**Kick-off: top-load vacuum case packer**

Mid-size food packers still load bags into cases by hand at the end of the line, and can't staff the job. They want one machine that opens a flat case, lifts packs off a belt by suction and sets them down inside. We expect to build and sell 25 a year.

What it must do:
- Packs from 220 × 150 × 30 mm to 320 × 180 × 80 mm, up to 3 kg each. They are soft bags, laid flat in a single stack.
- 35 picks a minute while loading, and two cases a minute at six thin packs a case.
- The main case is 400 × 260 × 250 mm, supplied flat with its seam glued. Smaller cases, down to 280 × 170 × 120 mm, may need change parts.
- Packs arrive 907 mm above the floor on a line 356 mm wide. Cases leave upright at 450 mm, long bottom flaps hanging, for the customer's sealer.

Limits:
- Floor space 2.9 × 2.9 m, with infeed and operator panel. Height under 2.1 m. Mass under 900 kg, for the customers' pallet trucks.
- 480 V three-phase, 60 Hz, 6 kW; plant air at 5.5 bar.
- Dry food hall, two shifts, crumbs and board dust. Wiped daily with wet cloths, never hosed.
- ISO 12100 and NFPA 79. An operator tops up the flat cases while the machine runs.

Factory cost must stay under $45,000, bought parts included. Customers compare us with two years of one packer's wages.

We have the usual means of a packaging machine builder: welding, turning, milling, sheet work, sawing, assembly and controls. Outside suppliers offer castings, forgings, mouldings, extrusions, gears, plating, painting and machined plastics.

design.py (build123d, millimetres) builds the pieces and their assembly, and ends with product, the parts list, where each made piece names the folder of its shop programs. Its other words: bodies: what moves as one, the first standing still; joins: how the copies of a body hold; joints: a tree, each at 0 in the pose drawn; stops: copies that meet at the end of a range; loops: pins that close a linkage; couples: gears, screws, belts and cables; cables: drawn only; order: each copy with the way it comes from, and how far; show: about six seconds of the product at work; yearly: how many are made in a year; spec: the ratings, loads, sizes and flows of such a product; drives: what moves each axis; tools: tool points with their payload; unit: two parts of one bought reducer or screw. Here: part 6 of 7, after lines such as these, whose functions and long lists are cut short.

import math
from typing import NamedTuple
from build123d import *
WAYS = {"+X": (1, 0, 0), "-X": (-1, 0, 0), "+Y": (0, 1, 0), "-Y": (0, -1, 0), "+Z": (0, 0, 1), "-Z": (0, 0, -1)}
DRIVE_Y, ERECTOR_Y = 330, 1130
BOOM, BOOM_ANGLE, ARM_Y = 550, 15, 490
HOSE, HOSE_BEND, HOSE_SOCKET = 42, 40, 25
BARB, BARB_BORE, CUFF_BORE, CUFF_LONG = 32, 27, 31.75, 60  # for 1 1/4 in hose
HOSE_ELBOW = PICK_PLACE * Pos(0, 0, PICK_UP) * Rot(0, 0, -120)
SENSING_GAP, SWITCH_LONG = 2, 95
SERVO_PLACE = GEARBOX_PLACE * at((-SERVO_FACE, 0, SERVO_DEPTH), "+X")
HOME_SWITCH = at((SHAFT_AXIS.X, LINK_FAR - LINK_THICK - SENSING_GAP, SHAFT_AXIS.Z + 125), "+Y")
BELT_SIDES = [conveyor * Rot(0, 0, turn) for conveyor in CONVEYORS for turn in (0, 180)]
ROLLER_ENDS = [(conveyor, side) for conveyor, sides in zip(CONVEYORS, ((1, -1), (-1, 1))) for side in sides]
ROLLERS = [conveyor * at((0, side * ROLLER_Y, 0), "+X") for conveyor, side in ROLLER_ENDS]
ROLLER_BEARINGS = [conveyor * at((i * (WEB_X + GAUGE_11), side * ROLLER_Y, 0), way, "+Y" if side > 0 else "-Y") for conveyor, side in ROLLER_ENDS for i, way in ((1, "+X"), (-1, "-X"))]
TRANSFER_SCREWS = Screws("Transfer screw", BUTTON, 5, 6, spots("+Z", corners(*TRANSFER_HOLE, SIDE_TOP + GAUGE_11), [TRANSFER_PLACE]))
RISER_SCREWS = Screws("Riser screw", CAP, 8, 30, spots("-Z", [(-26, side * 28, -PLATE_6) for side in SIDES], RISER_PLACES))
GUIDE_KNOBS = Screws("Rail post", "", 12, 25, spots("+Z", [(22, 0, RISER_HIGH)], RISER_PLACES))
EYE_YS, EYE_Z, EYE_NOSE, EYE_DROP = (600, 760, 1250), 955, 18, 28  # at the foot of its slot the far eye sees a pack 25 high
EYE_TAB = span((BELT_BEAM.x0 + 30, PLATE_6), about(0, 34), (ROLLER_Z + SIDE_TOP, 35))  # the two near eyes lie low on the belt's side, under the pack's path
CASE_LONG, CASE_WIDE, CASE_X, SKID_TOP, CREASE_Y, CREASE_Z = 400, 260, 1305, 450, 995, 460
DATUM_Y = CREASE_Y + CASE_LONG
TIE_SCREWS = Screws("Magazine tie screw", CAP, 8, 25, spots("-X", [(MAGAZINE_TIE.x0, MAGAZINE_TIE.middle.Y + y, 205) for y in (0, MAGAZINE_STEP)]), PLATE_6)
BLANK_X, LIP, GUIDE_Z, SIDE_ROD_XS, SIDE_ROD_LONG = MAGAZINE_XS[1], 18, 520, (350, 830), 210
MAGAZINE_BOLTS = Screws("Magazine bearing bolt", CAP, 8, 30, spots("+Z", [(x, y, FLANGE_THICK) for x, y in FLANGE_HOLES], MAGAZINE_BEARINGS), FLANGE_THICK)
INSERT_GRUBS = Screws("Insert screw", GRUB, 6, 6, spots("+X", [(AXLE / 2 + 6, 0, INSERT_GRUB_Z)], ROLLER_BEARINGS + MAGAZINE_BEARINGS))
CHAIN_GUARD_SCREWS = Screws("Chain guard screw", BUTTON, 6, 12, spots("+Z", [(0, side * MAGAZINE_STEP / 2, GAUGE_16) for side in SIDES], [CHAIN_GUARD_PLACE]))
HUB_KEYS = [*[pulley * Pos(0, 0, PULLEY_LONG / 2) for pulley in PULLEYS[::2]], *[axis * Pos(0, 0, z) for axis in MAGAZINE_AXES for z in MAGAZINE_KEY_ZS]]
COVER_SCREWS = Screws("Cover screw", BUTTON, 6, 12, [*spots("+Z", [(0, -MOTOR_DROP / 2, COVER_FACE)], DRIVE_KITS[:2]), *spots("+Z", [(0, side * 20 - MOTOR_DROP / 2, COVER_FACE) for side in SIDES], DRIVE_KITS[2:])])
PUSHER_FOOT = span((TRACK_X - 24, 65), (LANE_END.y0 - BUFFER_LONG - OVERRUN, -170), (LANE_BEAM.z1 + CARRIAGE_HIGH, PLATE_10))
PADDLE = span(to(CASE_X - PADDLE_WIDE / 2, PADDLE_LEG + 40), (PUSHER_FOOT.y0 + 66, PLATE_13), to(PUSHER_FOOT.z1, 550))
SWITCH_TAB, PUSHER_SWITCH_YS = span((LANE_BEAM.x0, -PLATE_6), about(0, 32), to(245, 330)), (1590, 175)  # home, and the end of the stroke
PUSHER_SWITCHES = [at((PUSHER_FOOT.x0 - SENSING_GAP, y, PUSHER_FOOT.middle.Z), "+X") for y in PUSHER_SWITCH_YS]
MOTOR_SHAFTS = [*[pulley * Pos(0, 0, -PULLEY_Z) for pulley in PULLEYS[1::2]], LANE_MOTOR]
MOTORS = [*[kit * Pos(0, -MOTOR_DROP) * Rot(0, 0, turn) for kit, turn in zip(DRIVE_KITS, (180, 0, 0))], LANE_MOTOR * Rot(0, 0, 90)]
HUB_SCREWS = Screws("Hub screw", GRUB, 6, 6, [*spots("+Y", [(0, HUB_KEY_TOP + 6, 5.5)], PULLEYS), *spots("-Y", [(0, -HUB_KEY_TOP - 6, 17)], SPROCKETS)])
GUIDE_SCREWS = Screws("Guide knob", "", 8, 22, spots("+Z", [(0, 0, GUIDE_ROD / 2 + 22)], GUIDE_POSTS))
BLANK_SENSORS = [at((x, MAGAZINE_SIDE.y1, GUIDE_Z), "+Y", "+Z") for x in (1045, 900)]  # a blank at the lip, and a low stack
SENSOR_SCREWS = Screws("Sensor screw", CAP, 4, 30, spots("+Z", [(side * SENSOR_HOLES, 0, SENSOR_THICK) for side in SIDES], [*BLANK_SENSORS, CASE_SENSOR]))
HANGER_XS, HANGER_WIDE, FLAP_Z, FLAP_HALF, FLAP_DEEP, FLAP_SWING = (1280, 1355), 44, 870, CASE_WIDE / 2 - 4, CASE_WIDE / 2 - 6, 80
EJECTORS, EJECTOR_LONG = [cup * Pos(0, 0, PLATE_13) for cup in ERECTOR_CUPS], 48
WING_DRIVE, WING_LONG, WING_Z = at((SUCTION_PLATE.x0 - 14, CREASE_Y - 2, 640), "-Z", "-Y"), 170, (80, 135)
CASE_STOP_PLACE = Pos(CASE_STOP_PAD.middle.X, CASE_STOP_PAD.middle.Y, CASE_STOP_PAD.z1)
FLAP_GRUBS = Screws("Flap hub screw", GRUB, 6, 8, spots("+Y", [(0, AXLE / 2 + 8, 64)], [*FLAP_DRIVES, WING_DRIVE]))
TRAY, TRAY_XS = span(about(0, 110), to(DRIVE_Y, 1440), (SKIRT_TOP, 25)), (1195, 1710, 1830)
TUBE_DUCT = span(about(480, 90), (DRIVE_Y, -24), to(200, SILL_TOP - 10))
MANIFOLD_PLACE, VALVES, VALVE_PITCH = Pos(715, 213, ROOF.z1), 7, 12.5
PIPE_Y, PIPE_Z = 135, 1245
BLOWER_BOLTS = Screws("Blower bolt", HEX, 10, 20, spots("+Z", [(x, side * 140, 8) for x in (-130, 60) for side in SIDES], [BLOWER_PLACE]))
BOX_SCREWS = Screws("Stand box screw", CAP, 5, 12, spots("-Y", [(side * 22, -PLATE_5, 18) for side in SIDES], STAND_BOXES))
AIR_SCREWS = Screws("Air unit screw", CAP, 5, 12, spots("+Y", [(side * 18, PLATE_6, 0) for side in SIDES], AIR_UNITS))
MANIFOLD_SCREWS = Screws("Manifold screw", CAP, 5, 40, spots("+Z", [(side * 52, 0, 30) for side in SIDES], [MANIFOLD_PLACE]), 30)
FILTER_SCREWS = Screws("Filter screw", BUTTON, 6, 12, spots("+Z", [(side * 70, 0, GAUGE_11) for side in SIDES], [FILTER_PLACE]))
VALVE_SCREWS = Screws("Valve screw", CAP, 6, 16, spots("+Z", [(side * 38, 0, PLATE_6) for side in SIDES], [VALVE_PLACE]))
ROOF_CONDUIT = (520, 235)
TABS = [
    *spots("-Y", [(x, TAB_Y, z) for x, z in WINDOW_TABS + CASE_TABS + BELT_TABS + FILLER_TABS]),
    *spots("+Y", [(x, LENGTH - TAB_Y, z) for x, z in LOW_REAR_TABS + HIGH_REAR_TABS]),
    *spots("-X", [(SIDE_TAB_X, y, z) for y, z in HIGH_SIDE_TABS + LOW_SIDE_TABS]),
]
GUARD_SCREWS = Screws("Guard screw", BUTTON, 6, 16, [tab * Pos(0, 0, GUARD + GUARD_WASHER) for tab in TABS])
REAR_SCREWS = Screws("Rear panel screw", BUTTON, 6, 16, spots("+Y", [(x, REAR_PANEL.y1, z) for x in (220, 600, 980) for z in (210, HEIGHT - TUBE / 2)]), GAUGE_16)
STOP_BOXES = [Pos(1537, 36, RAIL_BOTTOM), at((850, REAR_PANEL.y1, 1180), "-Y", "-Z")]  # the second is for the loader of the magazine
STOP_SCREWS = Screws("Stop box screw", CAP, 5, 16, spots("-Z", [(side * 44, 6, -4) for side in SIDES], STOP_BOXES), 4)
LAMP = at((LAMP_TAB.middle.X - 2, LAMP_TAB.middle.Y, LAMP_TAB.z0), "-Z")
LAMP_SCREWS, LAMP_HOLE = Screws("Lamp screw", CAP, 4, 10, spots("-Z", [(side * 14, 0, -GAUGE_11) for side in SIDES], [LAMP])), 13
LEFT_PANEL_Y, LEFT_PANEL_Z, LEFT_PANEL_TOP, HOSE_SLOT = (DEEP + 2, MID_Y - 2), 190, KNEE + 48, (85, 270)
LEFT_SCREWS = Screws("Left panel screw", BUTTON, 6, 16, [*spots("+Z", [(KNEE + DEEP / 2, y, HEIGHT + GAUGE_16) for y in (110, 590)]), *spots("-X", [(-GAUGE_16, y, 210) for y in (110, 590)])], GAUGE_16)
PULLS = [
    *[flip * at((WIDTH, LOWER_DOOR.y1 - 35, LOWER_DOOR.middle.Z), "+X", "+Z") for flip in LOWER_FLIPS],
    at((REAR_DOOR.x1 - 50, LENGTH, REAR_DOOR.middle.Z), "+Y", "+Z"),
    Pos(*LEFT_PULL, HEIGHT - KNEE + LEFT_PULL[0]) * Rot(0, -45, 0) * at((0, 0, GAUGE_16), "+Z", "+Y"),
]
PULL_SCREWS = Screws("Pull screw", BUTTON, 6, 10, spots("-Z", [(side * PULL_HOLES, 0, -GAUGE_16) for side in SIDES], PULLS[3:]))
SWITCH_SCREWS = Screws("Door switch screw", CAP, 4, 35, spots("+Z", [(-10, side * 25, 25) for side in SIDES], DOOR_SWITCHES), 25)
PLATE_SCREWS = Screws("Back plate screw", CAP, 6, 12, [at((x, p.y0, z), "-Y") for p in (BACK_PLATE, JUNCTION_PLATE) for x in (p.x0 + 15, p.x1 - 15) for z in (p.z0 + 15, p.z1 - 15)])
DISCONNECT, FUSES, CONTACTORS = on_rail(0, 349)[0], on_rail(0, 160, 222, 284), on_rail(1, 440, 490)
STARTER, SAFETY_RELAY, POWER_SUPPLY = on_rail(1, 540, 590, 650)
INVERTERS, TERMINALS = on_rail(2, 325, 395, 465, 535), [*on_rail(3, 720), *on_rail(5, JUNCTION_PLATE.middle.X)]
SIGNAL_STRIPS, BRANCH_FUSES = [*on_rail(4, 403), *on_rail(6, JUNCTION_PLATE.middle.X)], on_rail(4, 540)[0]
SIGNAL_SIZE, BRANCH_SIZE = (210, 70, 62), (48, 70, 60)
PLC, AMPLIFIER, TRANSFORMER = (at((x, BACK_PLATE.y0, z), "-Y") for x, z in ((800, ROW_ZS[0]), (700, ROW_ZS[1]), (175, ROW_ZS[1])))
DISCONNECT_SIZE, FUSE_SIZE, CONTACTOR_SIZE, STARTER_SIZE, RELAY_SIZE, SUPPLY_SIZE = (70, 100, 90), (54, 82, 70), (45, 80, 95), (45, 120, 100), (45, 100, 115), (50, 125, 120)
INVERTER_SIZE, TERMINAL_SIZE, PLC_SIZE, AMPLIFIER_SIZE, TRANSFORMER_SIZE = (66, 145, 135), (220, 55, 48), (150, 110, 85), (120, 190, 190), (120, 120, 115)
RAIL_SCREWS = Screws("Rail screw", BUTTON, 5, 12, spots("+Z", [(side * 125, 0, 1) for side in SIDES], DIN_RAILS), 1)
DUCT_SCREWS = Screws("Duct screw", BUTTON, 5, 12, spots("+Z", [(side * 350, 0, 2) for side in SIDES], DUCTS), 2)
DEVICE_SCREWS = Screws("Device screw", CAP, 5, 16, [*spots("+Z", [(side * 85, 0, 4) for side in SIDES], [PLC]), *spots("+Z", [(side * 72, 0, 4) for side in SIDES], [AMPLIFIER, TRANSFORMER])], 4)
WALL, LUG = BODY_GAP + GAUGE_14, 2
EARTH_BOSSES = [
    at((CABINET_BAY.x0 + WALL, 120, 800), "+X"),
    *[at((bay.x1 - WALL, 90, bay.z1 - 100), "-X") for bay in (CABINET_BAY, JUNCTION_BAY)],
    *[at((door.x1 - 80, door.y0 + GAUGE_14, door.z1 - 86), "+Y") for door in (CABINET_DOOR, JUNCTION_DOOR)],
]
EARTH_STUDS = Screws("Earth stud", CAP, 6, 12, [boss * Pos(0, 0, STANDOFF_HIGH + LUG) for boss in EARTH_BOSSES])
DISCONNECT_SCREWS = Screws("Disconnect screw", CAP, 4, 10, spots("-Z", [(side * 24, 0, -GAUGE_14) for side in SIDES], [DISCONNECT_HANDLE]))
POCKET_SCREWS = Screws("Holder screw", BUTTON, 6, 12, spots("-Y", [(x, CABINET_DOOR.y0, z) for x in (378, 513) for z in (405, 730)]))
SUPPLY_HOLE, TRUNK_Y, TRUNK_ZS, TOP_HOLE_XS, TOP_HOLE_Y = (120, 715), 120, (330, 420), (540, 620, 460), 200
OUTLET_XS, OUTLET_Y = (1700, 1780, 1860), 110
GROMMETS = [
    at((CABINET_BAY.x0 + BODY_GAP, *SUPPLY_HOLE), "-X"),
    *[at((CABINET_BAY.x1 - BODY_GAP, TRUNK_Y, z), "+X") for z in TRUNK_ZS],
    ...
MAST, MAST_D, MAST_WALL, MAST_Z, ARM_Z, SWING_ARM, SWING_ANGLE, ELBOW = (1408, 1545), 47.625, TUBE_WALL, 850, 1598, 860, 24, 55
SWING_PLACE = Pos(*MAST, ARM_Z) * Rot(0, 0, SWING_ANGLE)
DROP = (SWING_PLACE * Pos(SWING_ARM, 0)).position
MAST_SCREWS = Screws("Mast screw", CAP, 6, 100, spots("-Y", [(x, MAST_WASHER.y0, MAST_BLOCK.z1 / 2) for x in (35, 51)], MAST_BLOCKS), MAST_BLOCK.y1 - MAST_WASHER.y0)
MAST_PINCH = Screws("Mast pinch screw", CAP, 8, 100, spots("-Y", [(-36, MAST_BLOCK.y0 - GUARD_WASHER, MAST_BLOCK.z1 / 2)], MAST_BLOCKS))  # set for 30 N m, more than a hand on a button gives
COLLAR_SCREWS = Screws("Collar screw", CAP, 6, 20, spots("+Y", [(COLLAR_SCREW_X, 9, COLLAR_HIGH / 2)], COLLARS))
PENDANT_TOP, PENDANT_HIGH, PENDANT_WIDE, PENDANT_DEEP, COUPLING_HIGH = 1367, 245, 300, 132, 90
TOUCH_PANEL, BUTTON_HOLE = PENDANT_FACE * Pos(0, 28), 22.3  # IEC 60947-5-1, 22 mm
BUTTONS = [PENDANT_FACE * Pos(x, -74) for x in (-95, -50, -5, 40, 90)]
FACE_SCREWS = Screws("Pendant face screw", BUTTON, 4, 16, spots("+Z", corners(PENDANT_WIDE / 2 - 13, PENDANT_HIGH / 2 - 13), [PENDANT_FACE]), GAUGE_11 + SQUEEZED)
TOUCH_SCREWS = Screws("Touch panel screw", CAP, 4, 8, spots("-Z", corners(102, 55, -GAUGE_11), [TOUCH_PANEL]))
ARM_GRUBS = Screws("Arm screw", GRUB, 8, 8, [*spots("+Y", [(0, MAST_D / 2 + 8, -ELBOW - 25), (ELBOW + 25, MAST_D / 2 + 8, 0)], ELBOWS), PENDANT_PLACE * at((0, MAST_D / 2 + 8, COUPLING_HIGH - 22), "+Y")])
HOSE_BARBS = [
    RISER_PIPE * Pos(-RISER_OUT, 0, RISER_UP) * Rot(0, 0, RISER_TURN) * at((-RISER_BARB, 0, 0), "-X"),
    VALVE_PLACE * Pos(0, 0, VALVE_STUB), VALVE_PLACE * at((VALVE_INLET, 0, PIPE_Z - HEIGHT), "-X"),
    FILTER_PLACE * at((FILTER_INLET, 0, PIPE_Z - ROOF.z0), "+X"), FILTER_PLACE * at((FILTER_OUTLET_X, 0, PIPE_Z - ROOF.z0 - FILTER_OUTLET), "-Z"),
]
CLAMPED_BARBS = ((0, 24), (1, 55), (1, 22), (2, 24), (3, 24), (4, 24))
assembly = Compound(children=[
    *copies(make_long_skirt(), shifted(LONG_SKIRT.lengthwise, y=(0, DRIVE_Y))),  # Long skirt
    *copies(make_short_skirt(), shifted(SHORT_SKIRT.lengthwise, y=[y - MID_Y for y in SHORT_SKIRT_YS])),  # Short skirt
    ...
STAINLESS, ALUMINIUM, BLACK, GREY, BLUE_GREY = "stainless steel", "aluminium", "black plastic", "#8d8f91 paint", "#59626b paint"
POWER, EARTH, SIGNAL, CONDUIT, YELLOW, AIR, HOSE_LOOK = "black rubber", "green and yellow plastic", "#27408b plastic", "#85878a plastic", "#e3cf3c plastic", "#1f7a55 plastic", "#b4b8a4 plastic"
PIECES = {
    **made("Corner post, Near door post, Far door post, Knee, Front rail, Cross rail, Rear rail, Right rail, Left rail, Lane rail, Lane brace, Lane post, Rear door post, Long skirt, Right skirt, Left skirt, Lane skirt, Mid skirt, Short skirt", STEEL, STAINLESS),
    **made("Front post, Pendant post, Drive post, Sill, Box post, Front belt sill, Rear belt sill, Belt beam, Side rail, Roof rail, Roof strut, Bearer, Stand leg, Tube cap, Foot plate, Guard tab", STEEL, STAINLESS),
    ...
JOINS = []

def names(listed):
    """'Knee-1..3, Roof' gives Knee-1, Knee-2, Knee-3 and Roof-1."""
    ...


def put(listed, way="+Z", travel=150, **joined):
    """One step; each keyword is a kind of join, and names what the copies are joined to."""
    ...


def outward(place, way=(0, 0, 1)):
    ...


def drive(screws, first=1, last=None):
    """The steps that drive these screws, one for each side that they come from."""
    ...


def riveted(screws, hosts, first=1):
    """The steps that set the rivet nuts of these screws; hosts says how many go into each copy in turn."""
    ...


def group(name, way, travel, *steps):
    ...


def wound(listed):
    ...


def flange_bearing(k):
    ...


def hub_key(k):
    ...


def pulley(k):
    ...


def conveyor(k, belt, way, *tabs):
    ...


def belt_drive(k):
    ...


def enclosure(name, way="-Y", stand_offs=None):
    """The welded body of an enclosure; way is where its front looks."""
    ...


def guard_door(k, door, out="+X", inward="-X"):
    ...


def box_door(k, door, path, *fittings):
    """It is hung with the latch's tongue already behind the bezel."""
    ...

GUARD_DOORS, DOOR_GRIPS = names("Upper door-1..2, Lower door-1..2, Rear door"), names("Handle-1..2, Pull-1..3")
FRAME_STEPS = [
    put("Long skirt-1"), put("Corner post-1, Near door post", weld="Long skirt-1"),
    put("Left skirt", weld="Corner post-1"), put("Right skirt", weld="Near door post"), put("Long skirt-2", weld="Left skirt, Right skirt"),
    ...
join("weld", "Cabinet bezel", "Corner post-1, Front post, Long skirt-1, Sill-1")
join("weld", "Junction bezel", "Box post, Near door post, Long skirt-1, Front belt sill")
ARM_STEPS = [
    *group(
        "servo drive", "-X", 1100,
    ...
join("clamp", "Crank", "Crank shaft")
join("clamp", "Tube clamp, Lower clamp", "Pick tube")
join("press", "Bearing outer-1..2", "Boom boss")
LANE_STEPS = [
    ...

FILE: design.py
    *drive(FLAP_GRUBS, 1, 2),
    *group(
        "magazine", "-X", 1300,
        put("Magazine deck"), *[put(f"Magazine beam-{k}", way, weld="Magazine deck") for k, way in ((1, "-Y"), (2, "+Y"))],
        *[put(f"Magazine leg-{k}, Magazine leg-{k + 2}, Magazine tie-{k}", "-Z", weld=f"Magazine beam-{k}") for k in (1, 2)],
        *[put(f"Foot plate-{k + 6}", "-Z", 30, weld=f"Magazine leg-{k}") for k in range(1, 5)], *[put(f"Stand-off-{k + 13}", weld=f"Magazine beam-{k}") for k in (1, 2)],
        put("Guide post-5..6", "+Y", weld="Magazine beam-2"), put("Motor plate", "-Y", 50, weld="Magazine beam-1"), put("Cover post-3..4, Cover floor", "-Y", 20, weld="Motor plate"),
        *riveted(MAGAZINE_BOLTS, [("Magazine beam-1", 3), ("Magazine beam-2", 3)] * 2), put("Foot-7..10", "-Z", 90), put("Sprocket-1..6", "-Z"),
        *[step for shaft, first in (("drive", 4), ("idler", 7)) for step in group(f"magazine {shaft} shaft", "+Y", 800, put(f"Magazine {shaft} shaft"), *[hub_key(k) for k in range(first, first + 3)])],
        *[flange_bearing(k) for k in range(9, 13)], *drive(MAGAZINE_BOLTS), *drive(INSERT_GRUBS, 9), *drive(HUB_SCREWS, 7, 12), hub_key(3), *pulley(5),
        *belt_drive(3), put("Drive cover", "+Z", 260), *drive(COVER_SCREWS, 3, 4), wound("Magazine chain-1..3"), put("Chain guard", "-X", 130), *drive(CHAIN_GUARD_SCREWS),
        *group("magazine side", "-Y", 80, put("Magazine side"), put("Side rod-1..2", "+Y", weld="Magazine side"), put("Blank sensor-1..2", "+Y", 30), *drive(SENSOR_SCREWS, 1, 4)), *drive(GUIDE_SCREWS, 5, 6),
    ),
    *drive(TIE_SCREWS), put("Blank follower", rests="Magazine chain-1..3"),
]

BELT_STEPS = [
    *conveyor(1, "Pick belt", "-Y", put("Eye tab-1..2", weld="Belt side-2")), *conveyor(2, "Infeed belt", "+Y"),
    *group(
        "infeed stand", "+Y", 200,
        put("Leg bar"), put("Infeed leg-1..2", "-Z", weld="Leg bar"), *[put(f"Foot plug-{k}", "-Z", weld=f"Infeed leg-{k}") for k in (1, 2)],
        *group("leg brace", "-Z", 400, put("Leg brace"), put("Tee clamp-1", "+X", clamp="Leg brace, Infeed leg-1"), put("Tee clamp-2", "-X", clamp="Leg brace, Infeed leg-2")),
        put("Foot-11..12", "-Z", 90), put("Riser block-1..2"), *drive(RISER_SCREWS), *drive(GUIDE_KNOBS), put("Tail guard"),
    ),
    put("Hold-down bolt-1..2", "+Z 18, +X 35, +Z 700"), put("Hold-down bolt-3..4", "+Z 18, -X 35, +Z 700"), put("Riser bolt-1", "+Z 18, +X 16, +Y 300"), put("Riser bolt-2", "+Z 18, -X 16, +Y 300"),
    put("Sill bolt-1", "+Z 18, +X 35, +Y 300"), put("Sill bolt-2", "+Z 18, +Y 60, -X 300"), put("Transfer plate", travel=30), *drive(TRANSFER_SCREWS),
    *belt_drive(1), *belt_drive(2), put("Twin cover", "+Z", 260), *drive(COVER_SCREWS, 1, 2), put("Photo eye-1..3", "-X", 30), put("Eye nut-1..3", "+X", 30),
]

AIR_STEPS = [
    put("Blower isolator, Vacuum switch", "+Y"), *drive(BOX_SCREWS), put("Air regulator, Air lubricator", "-Y"), *drive(AIR_SCREWS),
    put("Blower", travel=400), *drive(BLOWER_BOLTS), put("Inlet riser", "-X", 40),
    put("Manifold, Solenoid valves"), *drive(MANIFOLD_SCREWS), put("Vacuum filter", "-Z 40, -Y 400"), *drive(FILTER_SCREWS), put("Vacuum valve", "-Z 175, -Y 400"), *drive(VALVE_SCREWS),
    *[put(f"Hose cuff-{k}", outward(barb), CUFF_LONG + 2, press=unit) for k, (barb, unit) in enumerate(zip(HOSE_BARBS, names("Inlet riser, Vacuum valve, Vacuum valve, Vacuum filter, Vacuum filter")), 1)],
    *[put(f"Hose clamp-{n}", outward(HOSE_BARBS[k]), back + 2, clamp=f"Hose cuff-{k + 1}") for n, (k, back) in enumerate(CLAMPED_BARBS, 1)],
]

CONTROL_STEPS = [
    *[put(f"Grommet-{k}", outward(spot), 12) for k, spot in enumerate(GROMMETS, 1)], put("Roof grommet", "+Z", 12), put("Hose grommet", "+X", 12),
    *group(
        "back plate", "-Y", 320,
        put("Back plate"), *riveted(RAIL_SCREWS, [("Back plate", 10)]), *riveted(DUCT_SCREWS, [("Back plate", 4)]), *riveted(DEVICE_SCREWS, [("Back plate", 6)]),
        put("Top-hat rail-1..5, Wire duct-1..2", "-Y"), *drive(RAIL_SCREWS, 1, 10), *drive(DUCT_SCREWS), put("PLC, Servo amplifier, Transformer", "-Y"), *drive(DEVICE_SCREWS),
        put("Disconnect, Control fuses, Main fuses, Inverter fuses", "-Y", snap="Top-hat rail-1"), put("Contactor-1..2, Blower starter, Safety relay, Power supply", "-Y", snap="Top-hat rail-2"),
        put("Inverter-1..4", "-Y", snap="Top-hat rail-3"), put("Terminal strip-1", "-Y", snap="Top-hat rail-4"), put("Signal strip-1, Branch fuses", "-Y", snap="Top-hat rail-5"),
    ),
    *group(
        "junction plate", "-Y", 220,
        put("Junction plate"), *riveted(RAIL_SCREWS, [("Junction plate", 4)], 11), put("Top-hat rail-6..7", "-Y"), *drive(RAIL_SCREWS, 11),
        put("Terminal strip-2", "-Y", snap="Top-hat rail-6"), put("Signal strip-2", "-Y", snap="Top-hat rail-7"),
    ),
    *drive(PLATE_SCREWS), *[put(f"Earth lug-{k}", outward(EARTH_BOSSES[k - 1]), 30) for k in (1, 2, 3)], *drive(EARTH_STUDS, 1, 1), *[put(f"Earth stud-{k}", "-X 60, -Y 300") for k in (2, 3)],
    put("Filter fan", "-Z", 70, snap="Cabinet floor"), put("Outlet filter", "-X", 30, snap="Cabinet wrapper"), put("Cabinet gasket", "-Y", glue="Cabinet bezel"), put("Junction gasket", "-Y", glue="Junction bezel"),
    put("Stop box, Stop box button", "-Y"), *drive(STOP_SCREWS, 1, 2), put("Door switch-1..4", "+X", 60), put("Door switch-5", "-Z", 40), *drive(SWITCH_SCREWS), put("Warning lamp", "-Z", 30), *drive(LAMP_SCREWS),
    *group(
        "mast", "-Y", 80,
        put("Mast"), put("Mast stop", "-Z", 100, weld="Mast"), put("Mast block-2", "-Z", 70), put("Mast collar-2", travel=320, clamp="Mast"), put("Mast block-1", travel=300), put("Mast collar-1", travel=280, clamp="Mast"),
        *drive(COLLAR_SCREWS, 2, 3), put("Mast pinch washer-1..2", "-Y", 20), *drive(MAST_PINCH), put("Mast pinch washer-3..4", "+Y", 30), put("M8 nut-29..30", "+Y", 30),
    ),
    put("Mast washer-1..2", "-Y", 20), *drive(MAST_SCREWS),
    *group(
        "pendant", "+Z", 80,
        *enclosure("Pendant", "+X"), *riveted(FACE_SCREWS, [("Pendant bezel", 4)]), put(f"Grommet-{len(GROMMETS) + 1}", "-Z 60, +X 200"), put("Coupling"), put("Coupling screw-1..2", "-Z 60, +X 200"), put("Pendant gasket", "+X", 20),
        *group("pendant face", "+X", 80, put("Pendant face"), put("Touch panel, Push button-1..4, Stop button", "+X", 60), *drive(TOUCH_SCREWS), put("Button nut-1..5", "-X", 45)), *drive(FACE_SCREWS),
        put("Drop tube"), put("Elbow-2"), put("Swing tube", outward(SWING_PLACE, (-1, 0, 0))), put("Elbow-1", outward(SWING_PLACE, (-1, 0, 0))), *drive(ARM_GRUBS, 2, 5),
    ),
    *drive(ARM_GRUBS, 1, 1),
]

GUARD_STEPS = [
    *box_door(1, "Cabinet door", "-Z 9, -Y 60", put("Drawing holder", "+Y"), *drive(POCKET_SCREWS), put("Holder nut-1..4", "+Y", 20), put("Disconnect handle", "-Y"), *drive(DISCONNECT_SCREWS)), *box_door(2, "Junction door", "+X 9, -Y 60"),
    *[step for k, door in enumerate(GUARD_DOORS[:4], 1) for step in guard_door(k, door)], *guard_door(5, "Rear door", "+Y", "-Y"),
    put("Rear panel", "+Y 5, -X 1100"), *drive(REAR_SCREWS), *riveted(STOP_SCREWS, [("Rear panel", 2)], 3), put("Stop box-2, Stop box button-2", "+Y"), *drive(STOP_SCREWS, 3, 4),
    put("Window, Case guard, Belt guard, Filler guard", "-Y"), put("Low rear guard, High rear guard", "+Y"), put("High side guard, Low side guard", "-X 20, +Z 1200"),
    *[put(f"Guard washer-{k}", outward(tab), 40) for k, tab in enumerate(TABS, 1)], *drive(GUARD_SCREWS, 1, 13), put("Guard screw-14..15", "+Y 60, -X 1600"), put("Guard screw-16..17", "+Y 60, +X 300"), *drive(GUARD_SCREWS, 18),
    *group("left panel", (-0.7, 0, 0.7), 150, put("Left panel"), put("Pull-4", outward(PULLS[3])), *drive(PULL_SCREWS), put("Supply grommet", "-X", 12)), *drive(LEFT_SCREWS),
]

# ---------------------------------------------------------------- cables and hoses


def run(d, finish, *corners, body="frame"):
    """A cable along straights, with bends of 3.3 diameters at its corners."""
    points = [Vector(*corner) for corner in corners]
    ways = [(b - a).normalized() for a, b in zip(points, points[1:])]
    through = [(points[0], ways[0])]
    for corner, a, b in zip(points[1:], ways, ways[1:]):
        reach = max(3.3 * d * math.tan(math.radians(a.get_angle(b)) / 2), d)
        through += [(corner - a * reach, a), (corner + b * reach, b)]
    return {"d": d, "finish": finish, "through": [[body, list(point), list(way)] for point, way in [*through, (points[-1], ways[-1])]]}


def curve(d, finish, *through):
    """A hose or conduit through (body, point, direction)."""
    return {"d": d, "finish": finish, "through": [[body, list(point), list(Vector(way).normalized())] for body, point, way in through]}


def lug(place, size, side, x=0):
    return (place * Pos(x, side * 0.39 * size[1], 0.7 * size[2])).position


def face(place, size, x, y):
    return (place * Pos(x, y, size[2])).position


def wire(finish, a, b, front=120, d=5):
    """A link in the cabinet, from one terminal forward, across and back to the other."""
    return run(d, finish, a, (a.X, front, a.Z), (b.X, front, b.Z), b)


STRIP = [lambda side, x, place=place: lug(place, TERMINAL_SIZE, side, x) for place in TERMINALS]
SIGNALS = [lambda side, x, place=place: lug(place, SIGNAL_SIZE, side, x) for place in SIGNAL_STRIPS]
TRAY_Z, TRAY_LANE, BEHIND = TRAY.z0 + 7, 11, 275


def lane(tray, k):
    """The k-th of the nine ways in a tray."""
    return TRAY_XS[tray] + (k - 4) * TRAY_LANE


def from_junction(d, finish, outlet, k, rise, *corners):
    """From the junction box's terminals down through its floor, and on under it: motors by the first outlet, sensors by the second, stop circuit and pendant by the third."""
    start = (STRIP[1](-1, 36 * k - 90), SIGNALS[1](-1, 11 * k - 95), SIGNALS[1](-1, 11 * k + 55))[outlet]
    dx, dy = ((k % 2 * 12 - 6, k // 2 * 12 - 6), (k % 4 * 7 - 10.5, k // 4 * 7 - 10.5))[outlet == 1]
    x, y, low = OUTLET_XS[outlet] + dx, OUTLET_Y + dy, 165 - (5 if outlet == 1 else 10) * k
    x1, y1 = rise
    return run(d, finish, start, (start.X, 60, start.Z), (x, 60, 400), (x, y, 310), (x, y, low), *[(x - 60, y1, low)] * (abs(x1 - x) > 200), (x1, y1, low), *corners)


def by_tray(d, finish, outlet, k, x, y, *corners):
    """From the junction box along a tray as far as y, and on."""
    return from_junction(d, finish, outlet, k, (x, BEHIND), (x, BEHIND, TRAY_Z), (x, y, TRAY_Z), *corners)


def terminal_box(k):
    return (MOTORS[k] * Pos(90, 0, -167)).position


def from_top(d, finish, start, hole, dx, dy, *corners):
    """From a terminal up through a grommet in the cabinet's top and on."""
    x, y = TOP_HOLE_XS[hole] + dx, TOP_HOLE_Y + dy
    return run(d, finish, start, (start.X, 40, start.Z), (x, 40, 760 if abs(start.X - x) > 7 * d else max(760, start.Z + 5 * d)), (x, y - 60, 875 - 2 * d), (x, y, 875 - 2 * d + 8), (x, y, 1000 + dy), *corners)


def earth(k, way=(0, 0, -1)):
    """The tail of an earth lug."""
    return (EARTH_STUDS.spots[k] * Pos(0, 0, -LUG / 2)).position + Vector(way) * 6


def door_strap(box, k):
    wall, door = earth(k), earth(k + 2)
    return curve(4, EARTH, (F, wall, (0, 0, -1)), (F, (wall.X - 45, 55, wall.Z - 110), (-0.3, -1, 0)), (f"{box} door", door, (0, 0, 1)))


def from_valve(k):
    """From the valve island over the roof rail; the last two valves have two tubes each."""
    x, y, drop = MANIFOLD_PLACE.position.X + VALVE_PITCH * (3 - k + 2 * (k >= VALVES)), 245 - 16 * (k >= VALVES), 640 - 9 * k
    return (x, y, 1394), (x, y, 1425), (drop + 40, 290, 1505), (drop + 30, 350, 1505), (drop, 370, 1400)


def air_tube(k, x, *corners):
    """Down the duct behind the cabinet, clear of the arm, along the skirt as far as x, and on."""
    arch, down, low = from_valve(k), TUBE_DUCT.x1 - 10 * k, 173 - 8.5 * k
    return run(8, AIR, *arch, (arch[-1][0], 370, 1250), (down, 345, 1060), (down, DRIVE_Y - 10, 980), (down, DRIVE_Y - 10, low), (x - 60, DRIVE_Y - 10, low), (x, BEHIND + 15, low), *corners)


def tube_by_tray(k, x, y, *corners):
    return air_tube(k, x, (x, BEHIND + 15, TRAY_Z), (x, y, TRAY_Z), *corners)


def to_erector(k, x, y, *ends):
    """A tube that loops from the frame to the moving erector."""
    tube = tube_by_tray(k, x, y - 150, (x, y - 150, 310), (x - 130, y - 60, 330), (x - 130, y, 380), (x - 70, y, 380))
    tube["through"] += curve(8, AIR, (F, (1800, y, 445), (0, 0, 1)), *[("erector", *end) for end in ends])["through"]
    return tube


F, EJECTOR_PORT, WING_PORT = "frame", (EJECTORS[0] * Pos(0, 0, EJECTOR_LONG)).position, (WING_DRIVE * Pos(-24, 0, 28)).position
# Rails: 480 V three-phase 60 Hz, 20 A, from the supply conduit through the disconnect and the main fuses to contactors 1 and 2 in series;
#   120 V, 4 A, from the transformer behind the control fuses; 24 V, 10 A, from the power supply through six 2 A branch fuses:
#   PLC, safety relay, brake, valves, sensors, and fan with lamp and pendant.
# Earth: from the supply to its own stud in the welded cabinet, on to the terminal strips and a core of each motor cable; a strap to each enclosure door.
# Servo (6 A, 18 A peak) and its 24 V brake: servo amplifier, orange cable. Encoder: servo amplifier, green cable.
# Blower (4.5 A): blower starter, whose coil the PLC switches; grey conduit, and from its terminal box a loop through the isolator ahead of the windings.
# Four gearmotors (0.7 A each): inverter fuses, inverters 1 to 4 on the PLC's bus, terminal strips (16 of 24 ways), power trunk, black hybrid cables.
# Their encoders, home and limit switches, reed switches, blank and case sensors and touch panel: signal strips (73 of 80 ways), signal trunk, PLC.
# Valve island, vacuum switch and warning lamp: PLC, through the cabinet's top.
# Air at 5.5 bar: regulator, lubricator, valve island; valves 1 to 7 feed vacuum valve, case stop, flap doors, ejectors, wing, folder and erector.
# Vacuum: cups, head, pick tube, arm hose, vacuum valve, hose, filter, hose, blower. The hoses end in cuffs that are clamped on the barbs.
# Two stop boxes, the pendant's stop button (its own cable) and five door switches: two channels to the safety relay, which drops both contactors,
#   the amplifier's torque and brake output, the dump valve and the valves' supply.
CABLES = [
    run(16, CONDUIT, (-340, 120, 370), (-260, 120, 590), (-130, *SUPPLY_HOLE), (180, *SUPPLY_HOLE), (349, 120, 741), lug(DISCONNECT, DISCONNECT_SIZE, -1)),
    run(5, EARTH, (-338, 120, 375), (-260, 120, 590), (-130, *SUPPLY_HOLE), (earth(0).X, *SUPPLY_HOLE), earth(0)),
    wire(EARTH, earth(0, (0, -1, 0)), STRIP[0](1, -108), 70),
    wire(EARTH, earth(2, (0, -1, 0)), STRIP[1](1, 100), 50),
    door_strap("cabinet", 1), door_strap("junction", 2),
    run(4, SIGNAL, lug(BRANCH_FUSES, BRANCH_SIZE, -1, 20), (560, 150, 303), (560, 150, 268), (541, 150, 268)),
    wire(POWER, lug(DISCONNECT, DISCONNECT_SIZE, 1), lug(FUSES[1], FUSE_SIZE, 1), 160),
    wire(POWER, lug(DISCONNECT, DISCONNECT_SIZE, 1, -22), lug(FUSES[0], FUSE_SIZE, 1), 150),
    run(5, POWER, lug(FUSES[1], FUSE_SIZE, -1), (222, 160, 748), (395, 160, 748), (440, 160, 811), lug(CONTACTORS[0], CONTACTOR_SIZE, 1)),
    wire(POWER, lug(CONTACTORS[0], CONTACTOR_SIZE, -1), lug(CONTACTORS[1], CONTACTOR_SIZE, 1), 150),
    wire(POWER, lug(CONTACTORS[1], CONTACTOR_SIZE, -1), lug(STARTER, STARTER_SIZE, 1), 150),
    wire(POWER, lug(CONTACTORS[1], CONTACTOR_SIZE, -1, 15), face(AMPLIFIER, AMPLIFIER_SIZE, -45, 75), 60),
    wire(POWER, lug(CONTACTORS[1], CONTACTOR_SIZE, -1, -15), lug(FUSES[2], FUSE_SIZE, 1), 135),
    wire(POWER, lug(FUSES[2], FUSE_SIZE, -1), lug(INVERTERS[3], INVERTER_SIZE, 1, 22)),
    *[wire(POWER, lug(a, INVERTER_SIZE, 1, -22), lug(b, INVERTER_SIZE, 1)) for a, b in zip(INVERTERS[1:], INVERTERS)],
    *[wire(POWER, lug(inverter, INVERTER_SIZE, -1), STRIP[0](1, -100 + 18 * k), 125 - 7 * k) for k, inverter in enumerate(INVERTERS)],
    wire(POWER, lug(FUSES[0], FUSE_SIZE, -1), face(TRANSFORMER, TRANSFORMER_SIZE, -45, 45)),
    wire("#b5202c plastic", face(TRANSFORMER, TRANSFORMER_SIZE, 45, 45), lug(POWER_SUPPLY, SUPPLY_SIZE, -1), 110),
    wire(SIGNAL, lug(POWER_SUPPLY, SUPPLY_SIZE, 1), lug(BRANCH_FUSES, BRANCH_SIZE, 1, 20), 66, 4),
    *[wire(SIGNAL, lug(BRANCH_FUSES, BRANCH_SIZE, -1, 12 - 8 * k), load, 74 - 6 * k, 4) for k, load in enumerate((
        face(PLC, PLC_SIZE, -55, 40), lug(SAFETY_RELAY, RELAY_SIZE, 1), face(AMPLIFIER, AMPLIFIER_SIZE, -45, -75), lug(SAFETY_RELAY, RELAY_SIZE, 1, 16), SIGNALS[0](-1, 80),
    ))],
    *[wire(SIGNAL, lug(SAFETY_RELAY, RELAY_SIZE, 1, -16), lug(contactor, CONTACTOR_SIZE, 1, 15), 135 - 6 * k, 4) for k, contactor in enumerate(CONTACTORS)],
    wire(SIGNAL, lug(SAFETY_RELAY, RELAY_SIZE, -1, 6), face(AMPLIFIER, AMPLIFIER_SIZE, 45, -75), 55, 4),
    wire(SIGNAL, lug(SAFETY_RELAY, RELAY_SIZE, -1, 16), SIGNALS[0](1, 95), 82, 4),
    wire(SIGNAL, face(PLC, PLC_SIZE, -55, -40), face(AMPLIFIER, AMPLIFIER_SIZE, 45, 75), 60, 4),
    wire(SIGNAL, face(PLC, PLC_SIZE, -55, 20), lug(STARTER, STARTER_SIZE, 1, 15), 120, 4),
    wire(SIGNAL, face(PLC, PLC_SIZE, -55, -20), face(INVERTERS[3], INVERTER_SIZE, 20, 20), 70, 4),
    *[wire(SIGNAL, face(a, INVERTER_SIZE, -20, 20), face(b, INVERTER_SIZE, 20, 20), 120, 4) for a, b in zip(INVERTERS[1:], INVERTERS)],
    *[wire(SIGNAL, face(inverter, INVERTER_SIZE, 0, -25), SIGNALS[0](1, -95 + 16 * k), 95, 4) for k, inverter in enumerate(INVERTERS)],
    wire(SIGNAL, face(PLC, PLC_SIZE, 55, -40), SIGNALS[0](1, 70), 48),
    from_top(11, "#d9701e plastic", face(AMPLIFIER, AMPLIFIER_SIZE, -45, 30), 1, 9, 0, (610, 100, 1040), (610, 100, 1122), (SERVO_PLACE * Pos(0, 90, -190)).position),
    from_top(7, "#2f8f3c plastic", face(AMPLIFIER, AMPLIFIER_SIZE, 45, 30), 0, 9, 6, (555, 115, 1050), (555, 115, 1122), (SERVO_PLACE * Pos(0, 90, -245)).position),
    from_top(13, CONDUIT, lug(STARTER, STARTER_SIZE, -1), 1, -8, 0, (500, 235, 1020), (500, 235, 1230), (*ROOF_CONDUIT, 1290), (*ROOF_CONDUIT, 1360), (660, 240, 1590), (683, 345, 1845), (683, 417.5, 1845)),
    from_top(12, CONDUIT, lug(SAFETY_RELAY, RELAY_SIZE, -1, -6), 0, -8, 0, (800, 90, 990), (1030, 90, 990), (1040, 50, 1185), (1150, 48, 1115), (1300, 48, 1120), (1440, 48, 1200), (1465, 48, 1228), (1501, 48, 1228)),
    from_top(12, CONDUIT, SIGNALS[0](1, 45), 2, 8, -6, (780, 108, 975), (1060, 108, 975), (1060, 66, 1195), (1349, 48, 1200), (1460, 48, 1250), (1501, 48, 1250)),
    from_top(5, POWER, SIGNALS[0](1, 25), 2, -6, 10, (230, 290, 1010), (230, 290, 1275), (230, 670, 1275), (850, 670, 1275), (850, 670, 1180), STOP_BOXES[1].position),
    from_top(5, POWER, face(PLC, PLC_SIZE, 55, 40), 0, 5, -10, (485, 228, 1030), (485, 228, 1240), (510, 228, 1290), (510, 228, 1345), (655, 228, 1345)),
    from_top(5, POWER, lug(SAFETY_RELAY, RELAY_SIZE, -1, -16), 2, 2, 10, (478, 240, 1040), (478, 240, 1240), (509, 242, 1290), (509, 242, 1338), (655, 242, 1338)),
    from_top(5, POWER, lug(SAFETY_RELAY, RELAY_SIZE, -1, -16), 2, -8, 2, (485, 250, 1040), (485, 250, 1240), (518, 247, 1290), (518, 247, 1400), (400, 200, 1440), (365, 200, 1622), (365, 236, 1622)),
    from_top(5, POWER, face(PLC, PLC_SIZE, 45, 0), 2, -8, -6, (250, 280, 1000), (100, 280, 1000), (75, 278, 1205), (30, 274, 1255), (LAMP.position.X, LAMP.position.Y, 1200), (LAMP * Pos(0, 0, -16)).position),

    from_top(5, YELLOW, face(PLC, PLC_SIZE, 45, 20), 0, 2, 12, (512, 275, 1030), (512, 275, 1247), (935, 275, 1247), (HOME_SWITCH * Pos(0, 0, -SWITCH_LONG)).position),
    run(20, CONDUIT, STRIP[0](-1, 60), (780, TRUNK_Y, 308.5), (900, TRUNK_Y, TRUNK_ZS[0]), (1020, TRUNK_Y, TRUNK_ZS[0]), (1110, 90, 210), (1480, 90, 210), (1560, TRUNK_Y, TRUNK_ZS[0]),
        (1680, TRUNK_Y, TRUNK_ZS[0]), (1720, 55, 430), (1720, 55, 541), STRIP[1](1, -83)),
    run(22, CONDUIT, SIGNALS[0](1, 0), (403, TRUNK_Y, 357), (700, TRUNK_Y, TRUNK_ZS[1]), (1030, TRUNK_Y, TRUNK_ZS[1]), (1150, 160, 210), (1460, 160, 210), (1545, TRUNK_Y, TRUNK_ZS[1]),
        (1670, TRUNK_Y, TRUNK_ZS[1]), (1690, 45, 540), (1720, 45, 677), SIGNALS[1](1, -83)),
    by_tray(8, POWER, 0, 0, lane(1, 8), 960, (1760, 960, terminal_box(0).Z + 30), terminal_box(0)),
    by_tray(8, POWER, 0, 1, lane(1, 7), 1400, (lane(1, 7), 1400, 420), (1760, 1520, 560), (1760, 1520, terminal_box(1).Z + 20), terminal_box(1)),
    by_tray(8, POWER, 0, 2, lane(1, 6), 1380, (lane(1, 6), 1380, 430), terminal_box(3) + Vector(0, 0, 65), terminal_box(3)),
    by_tray(8, POWER, 0, 3, lane(0, 0), 640, (lane(0, 0), 715, 275), (1000, 715, 275), (400, 715, 230), (400, 730, terminal_box(2).Z), (400, terminal_box(2).Y, terminal_box(2).Z), terminal_box(2)),
    *[from_junction(5, YELLOW, 1, k, (1900 + 6 * k, 215), (1900 + 6 * k, 215, 788 - 6 * k), (1505, 215, 788 - 6 * k), (1505, y + 75, 788 - 6 * k), (1469, y + 75, 788 - 6 * k), (1469, y + 75, EYE_TAB.middle.Z),
                    (EYE_TAB.x0 - 16, y + 50, EYE_TAB.middle.Z), (EYE_TAB.x0 - 16, y + 28, EYE_TAB.middle.Z)) for k, y in enumerate(EYE_YS[:2])],
    from_junction(5, YELLOW, 1, 2, (1912, 215), (1912, 215, 776), (1505, 215, 776), (1505, EYE_YS[2], 776), (1458, EYE_YS[2], 776), (1458, EYE_YS[2], EYE_Z - 28)),
    by_tray(5, YELLOW, 1, 3, lane(2, 0), 1230, (lane(2, 0), 1230, 560), (lane(2, 0), ERECTOR_Y + 48, 560)),
    from_junction(5, YELLOW, 1, 4, (1235, 255), (1235, 255, 330), (CASE_STOP_PLACE.position.X - 25, 255, 330)),
    from_junction(5, YELLOW, 1, 5, (1200, 245), (1200, 245, PUSHER_FOOT.middle.Z), (1200, PUSHER_SWITCH_YS[1], PUSHER_FOOT.middle.Z), (PUSHER_SWITCHES[1] * Pos(0, 0, -SWITCH_LONG)).position),
    by_tray(5, YELLOW, 1, 6, lane(0, 5), 1500, (lane(0, 5), PUSHER_SWITCH_YS[0], PUSHER_FOOT.middle.Z), (PUSHER_SWITCHES[0] * Pos(0, 0, -SWITCH_LONG)).position),
    by_tray(5, YELLOW, 1, 7, lane(0, 6), 820, (1233, 820, 290), (1233, 820, 405), (CASE_X - 48, 820, 405)),
    from_junction(5, YELLOW, 1, 8, (1110, 265), (1110, 265, 440), (1150, 230, 470), (1150, 250, GUIDE_Z - 20), (1150, 300, GUIDE_Z - 20), (1150, 365, GUIDE_Z - 35), (1150, 365, GUIDE_Z - 10)),
    by_tray(5, YELLOW, 1, 9, lane(0, 2), 1465, (1085, 1475, 300), (1085, 1470, 420), (1045, 1413, 440), (BLANK_SENSORS[0] * Pos(-32, 0, 13)).position),
    run(5, YELLOW, *[(sensor * Pos(32 + up, 0, 13)).position for sensor, up in zip((BLANK_SENSORS[0], *BLANK_SENSORS, BLANK_SENSORS[1]), (0, 40, 40, 0))]),
    from_junction(5, POWER, 2, 3, (1960, BEHIND), (1960, BEHIND, 247), (2010, 560, 247), (2010, 665, 247)),
    by_tray(5, POWER, 2, 2, lane(2, 6), 1400, (lane(2, 6), 1400, 620), (1500, 1572, 620), (1424, 1572, 620), (1424, 1628, 700), (1424, 1628, 1274), (1245, 1628, 1274)),
    run(10, CONDUIT, (683, 522.5, 1845), (683, 580, 1845), (683, 684, 1700), (515, 684, 1700), (515, 684, 1765)),
    run(5, POWER, (622, 684, 1765), (622, 684, 1735), (622, 740, 1735), (680, 740, 1520), (680, 330, 1520), (760, 245, 1450), (760, 245, 1394)),
    run(6, BLACK, (650, 690, 1775), (650, 690, 1740), (630, 716, 1660), (450, 716, 1660), (418, 600, 1675), (418, 423, 1675)),
    run(5, POWER, (2010, 735, 247), (2010, 915, 247)),
    run(5, POWER, (2010, 985, 247), (2010, 1030, 247), (1970, 1040, 300), (1970, 1040, 961), (2016, 1030, 961), (2016, 985, 961)),
    run(5, POWER, (2016, 915, 961), (2016, 735, 961)),
    curve(HOSE, HOSE_LOOK, (F, HOSE_BARBS[0].position, outward(HOSE_BARBS[0])), (F, (70, 258, 1640), (-0.9, -0.1, -0.4)), (F, (-80, 255, 1485), (0, 0, -1)), (F, (*HOSE_SLOT, 1262), (0.7, 0, -1)),
          (F, (175, 215, 1100), (0.4, -0.4, -1)), (F, (335, PIPE_Y, 975), (1, 0, 0)), (F, HOSE_BARBS[4].position, (0, 0, 1))),
    curve(HOSE, HOSE_LOOK, (F, HOSE_BARBS[3].position, (1, 0, 0)), (F, (1060, PIPE_Y, PIPE_Z), (1, 0, 0)), (F, HOSE_BARBS[2].position, (1, 0, 0))),
    curve(HOSE, HOSE_LOOK, (F, HOSE_BARBS[1].position, (0, 0, 1)), (F, (1392, 96, 1645), (-0.15, -0.05, 1)),
          ("wrist", (1442, 228, 1780), (0.45, 0.88, 0.1)), *[("wrist", (HOSE_ELBOW * Pos(HOSE_BEND + 3 + out, 0, HOSE_BEND)).position, outward(HOSE_ELBOW, (-1, 0, 0))) for out in (HOSE_SOCKET, 0)]),
    run(10, POWER, (401, 268, 1622), (420, 268, 1600)),
    run(10, POWER, (510, 262, 1585), (550, 240, 1585), (600, 235, 1480), (610, 190, 1340), (655, 190, 1340)),
    run(8, AIR, *from_valve(0), (640, 370, 1275), (800, 318, 1275), (1075, 318, 1275), (1075, 200, 1080), (1290, 112, 1080), (1290, 112, 1125)),
    air_tube(1, 1235, (1235, BEHIND + 15, 310), (CASE_STOP_PLACE.position.X - 25, BEHIND + 15, 310)),
    tube_by_tray(2, lane(0, 1), 680, (lane(0, 1), 680, 300), (1067, 680, 300), (1067, 680, 950), (CASE_X - FLAP_HALF, 715, 950), (CASE_X - FLAP_HALF, 715, FLAP_Z + 24)),
    run(6, AIR, *[(CASE_X + side * (FLAP_HALF - 17 - inward), 700, FLAP_Z + 17 + up) for side, inward, up in ((-1, 0, 0), (-1, 25, 25), (-1, 70, 0), (1, 70, 0), (1, 25, 25), (1, 0, 0))]),
    to_erector(3, lane(1, 1), EJECTOR_PORT.Y, (EJECTOR_PORT, (-1, 0, 0))),
    run(8, AIR, *[(ejector * Pos(0, -drop, 25)).position for ejector, drop in zip((EJECTORS[0], *EJECTORS, EJECTORS[1]), (9, 50, 50, 9))], body="erector"),
    to_erector(4, lane(1, 0), WING_PORT.Y + 15, (WING_PORT + Vector(60, 30, 0), (-1, 0, 0)), (WING_PORT, (0, -1, 0))),
    *[tube_by_tray(k, lane(0, way), y, (1226, y, 300), (1226, y, 395), (CASE_X - 48, y, 395)) for k, way, y in ((5, 8, 735), (7, 7, 915))],
    *[tube_by_tray(k, lane(1, way), 1260, (x, 1260, 420), (x, 1260, 550), (x, ERECTOR_Y + 48, 550)) for k, way, x in ((6, 2, 1610), (8, 3, 1915))],
    curve(6, YELLOW, (F, (1045, 20, 325), (1, -0.3, -0.3)), (F, (1311, -22, 262), (1, 0, -0.3)), (F, (1465, -22, 192), (1, 0, -0.4)), (F, (1535, -28, 110), (0, 0, -1)), (F, (1480, -34, 40), (-1, 0, 0)),
          (F, (1360, -40, 62), (-1, 0, 0)), (F, (1288, -40, 45), (-1, 0, -0.3))),
    run(14, BLACK, (1288, -40, 45), (1245, -40, 32)),
    curve(6, YELLOW, (F, (1565, 12, 262), (0, -0.5, -1)), (F, (1465, -32, 192), (-1, 0, -0.3)), (F, (1410, -42, 115), (0, 0, -1)), (F, (1480, -44, 46), (1, 0, 0))),
]


def to_pendant(d, k, shift, end):
    """Up the mast and along the swing arm, shifted off their axis."""
    foot, arm, drop = Vector(*MAST) + shift, SWING_PLACE * Pos(0, shift.Y), Vector(DROP.X, DROP.Y) + shift
    cable = by_tray(d, POWER, 2, k, lane(2, 7 + k), 1420, (lane(2, 7 + k), 1420, 600), (foot.X, foot.Y, 600), (foot.X, foot.Y, MAST_Z + 60))
    corners_ = (foot.X, foot.Y, 1400), (foot.X, foot.Y, ARM_Z - 30), (arm * Pos(30, 0)).position, (arm * Pos(SWING_ARM - 30, 0)).position, (drop.X, drop.Y, ARM_Z - 30)
    cable["through"] += run(d, POWER, *corners_, *end, body="pendant")["through"]
    return cable


PENDANT_CABLES = [
    to_pendant(9, 0, Vector(0, -4), [(DROP.X, DROP.Y - 4, PENDANT_TOP - 25), (DROP.X - 25, DROP.Y - 4, PENDANT_TOP - 95), (TOUCH_PANEL * Pos(-4, 0, -45)).position]),
    to_pendant(6, 1, Vector(0, 6), [(DROP.X, DROP.Y + 6, PENDANT_TOP - 60), (BUTTONS[-1] * Pos(0, 0, -90)).position, (BUTTONS[-1] * Pos(0, 0, -40)).position]),
]
BUTTON_LEADS = [
    run(4, SIGNAL, *[place.position for place in (TOUCH_PANEL * Pos(x, -50, -45), TOUCH_PANEL * Pos(x, -50, -75), button * Pos(0, 0, -75), button * Pos(0, 0, -40))], body="pendant")
    for button, x in zip(BUTTONS[:-1], range(-80, 81, 40))
]

# ---------------------------------------------------------------- product


def hinge(name, on, moves, point, axis, **more):
    return {"name": name, "type": "hinge", "on": on, "moves": moves, "at": list(point), "axis": list(axis), **more}


def spindle(name, place, **more):
    return hinge(name, "frame", name, place.position, outward(place), **more)


def slide(name, moves, place, axis, start, end):
    return {"name": name, "type": "slide", "on": "frame", "moves": moves, "at": list(place.position), "axis": list(WAYS[axis]), "range": [start, end]}


def pinned(point, y):
    return point.X, y, point.Z


def roller_body(k, axle):
    return names(f"Roller shell-{k}, Roller end-{2 * k - 1}..{2 * k}, Flange insert-{2 * k - 1}..{2 * k}, Insert screw-{2 * k - 1}..{2 * k}, {axle}")


def door_body(k, door):
    return names(f"{door}, Moving leaf-{k}, Hinge screw-{3 * k - 2}..{3 * k}, Hinge nut-{3 * k - 2}..{3 * k}, {DOOR_GRIPS[k - 1]}, Handle screw-{2 * k - 1}..{2 * k}, Door magnet-{k}")


def belt(follows, drive, follower, driver, band):
    return {"follows": follows, "drive": drive, "between": [follower, driver], "belt": band}


ACROSS = WAYS["-Y"]
DOORS = ("near upper door", "far upper door", "near lower door", "far lower door", "rear door", "cabinet door", "junction door")
DOOR_SWINGS = (130, 130, 185, 185, 185, 95, 95)
UNLATCHED = {f"{box} door": {"after": {f"{box} latch": 90}} for box in ("cabinet", "junction")}
DOOR_STOPS = [*[(f"Door magnet-{k}", f"Door switch-{k}") for k in range(1, 6)], ("Cabinet seal face-1", "Cabinet gasket-1"), ("Junction seal face-1", "Junction gasket-1")]
PICK, PLACE, TUCK, INDEX = -21, 121, PADDLE.y0 - DATUM_Y, PADDLE.y0 - ARM_Y - CASE_LONG / 2

product = {
    "name": "Stainless top-load vacuum case packer",
    "yearly": 25,
    "pieces": PIECES,
    "bodies": {
        "frame": [],
        "crank": names("Crank shaft, Gearbox key, Crank key, Gearbox output, Shaft insert-1..2, Shaft insert screw-1..2, Crank, Crank bolt, Crank washer-1..2, Crank nut, Crank pin, Crank spacer, Bearing inner-1..2, Inner spacer, Cap washer-1..2, Pin screw-1..2"),
        "servo rotor": names("Servo rotor, Gearbox input, Servo hub screw"),
        "boom": names("Boom half-1..2, Boom cap, Boom boss, Tail boss, Boom plug, Cheek-1..2, Cheek screw-1..4, Bearing outer-1..2, Outer spacer, Circlip, Tail pin, Wrist pin, Wrist spacer-1..2, Bearing inner-5..10, Cap washer-5..8, Pin screw-5..8"),
        "control link": names("Control link, Bearing outer-3..6, Circlip-2..3"),
        "bell crank": names("Bell crank, Bearing outer-7..8, Circlip-4, Rod ball-1, Rod washer-1, Rod screw-1, Rod ball-4, Rod washer-4, Rod screw-4"),
        "front rod": names("Front rod, Rod end-1..2, Rod nut-1..2"),
        "rear rod": names("Rear rod, Rod end-3..4, Rod nut-3..4"),
        "wrist": names("Wrist, Bearing outer-9..10, Circlip-5, Rod ball-2, Rod washer-2, Rod screw-2, Tube clamp, Lower clamp, Clamp screw-1..4, Pinch lever, Pinch screw, Pick tube, Hose collar, Collar screw-1, Hose elbow, Head lid, Head gasket, Vacuum head, Head screw-1..6, Suction cup-1..6"),
        "pick belt": roller_body(1, "Drive axle-1, Hub key-1, Pulley-1, Hub screw-1"),
        "pick idler": roller_body(2, "Idler axle-1"),
        "pick motor": names("Gearmotor shaft-1, Pulley-2, Hub screw-2"),
        "infeed belt": roller_body(3, "Drive axle-2, Hub key-2, Pulley-3, Hub screw-3"),
        "infeed idler": roller_body(4, "Idler axle-2"),
        "infeed motor": names("Gearmotor shaft-2, Pulley-4, Hub screw-4"),
        "magazine": names("Magazine drive shaft, Hub key-3..6, Flange insert-9..10, Insert screw-9..10, Pulley-5, Hub screw-5, Sprocket-1..3, Hub screw-7..9"),
        "magazine idler": names("Magazine idler shaft, Hub key-7..9, Flange insert-11..12, Insert screw-11..12, Sprocket-4..6, Hub screw-10..12"),
        "magazine motor": names("Gearmotor shaft-3, Pulley-6, Hub screw-6"),
        "index motor": names("Gearmotor shaft-4, Sprocket-7, Hub screw-13"),
        "index idler": names("Idler sprocket"),
        "pusher": names("Carriage-1..2, Pusher foot, Pusher paddle, Tucker-1..2, Chain lug, Pusher screw-1..8, Chain anchor, Chain anchor screw-1..2"),
        "erector": names("Erector rods, Suction plate, Suction plate screw-1..2, Suction cup-7..8, Ejector-1..2, Wing bracket, Wing bracket screw-1..2, Flap drive-3, Flap drive screw-5..6"),
        "wing": names("Flap hub-3, Flap hub screw-3, Wing shaft, Wing"),
        "folder": names("Folder rods, Folder plate, Folder plate screw-1..2"),
        "case stop": names("Case stop rods, Case stop plate, Case stop plate screw-1..2"),
        "left flap door": names("Flap hub-1, Flap hub screw-1, Flap shaft-1, Flap door-1"),
        "right flap door": names("Flap hub-2, Flap hub screw-2, Flap shaft-2, Flap door-2"),
        **{name: door_body(k, door) for k, (name, door) in enumerate(zip(DOORS, GUARD_DOORS), 1)},
        "cabinet door": names("Cabinet door, Cabinet seal face, Stand-off-12, Earth lug-4, Earth stud-4, Moving leaf-6, Drawing holder, Holder screw-1..4, Holder nut-1..4, Disconnect handle, Disconnect screw-1..2, Latch-1, Latch nut-1"),
        "cabinet latch": names("Latch spindle-1, Latch tongue-1, Tongue screw-1"),
        "junction latch": names("Latch spindle-2, Latch tongue-2, Tongue screw-2"),
        "junction door": names("Junction door, Junction seal face, Stand-off-13, Earth lug-5, Earth stud-5, Moving leaf-7, Latch-2, Latch nut-2"),
        "pendant": names("Mast, Mast stop, Mast collar-1..2, Collar screw-2..3, Elbow-1..2, Arm screw-1..5, Swing tube, Drop tube, Coupling, Coupling screw-1..2, Pendant wrapper, Pendant top, Pendant floor, Grommet-12, Pendant bezel, M4 rivet nut-11..14, Pendant gasket, Pendant face, Pendant face screw-1..4, Touch panel, Touch panel screw-1..4, Push button-1..4, Stop button, Button nut-1..5"),
    },
    "joins": JOINS,
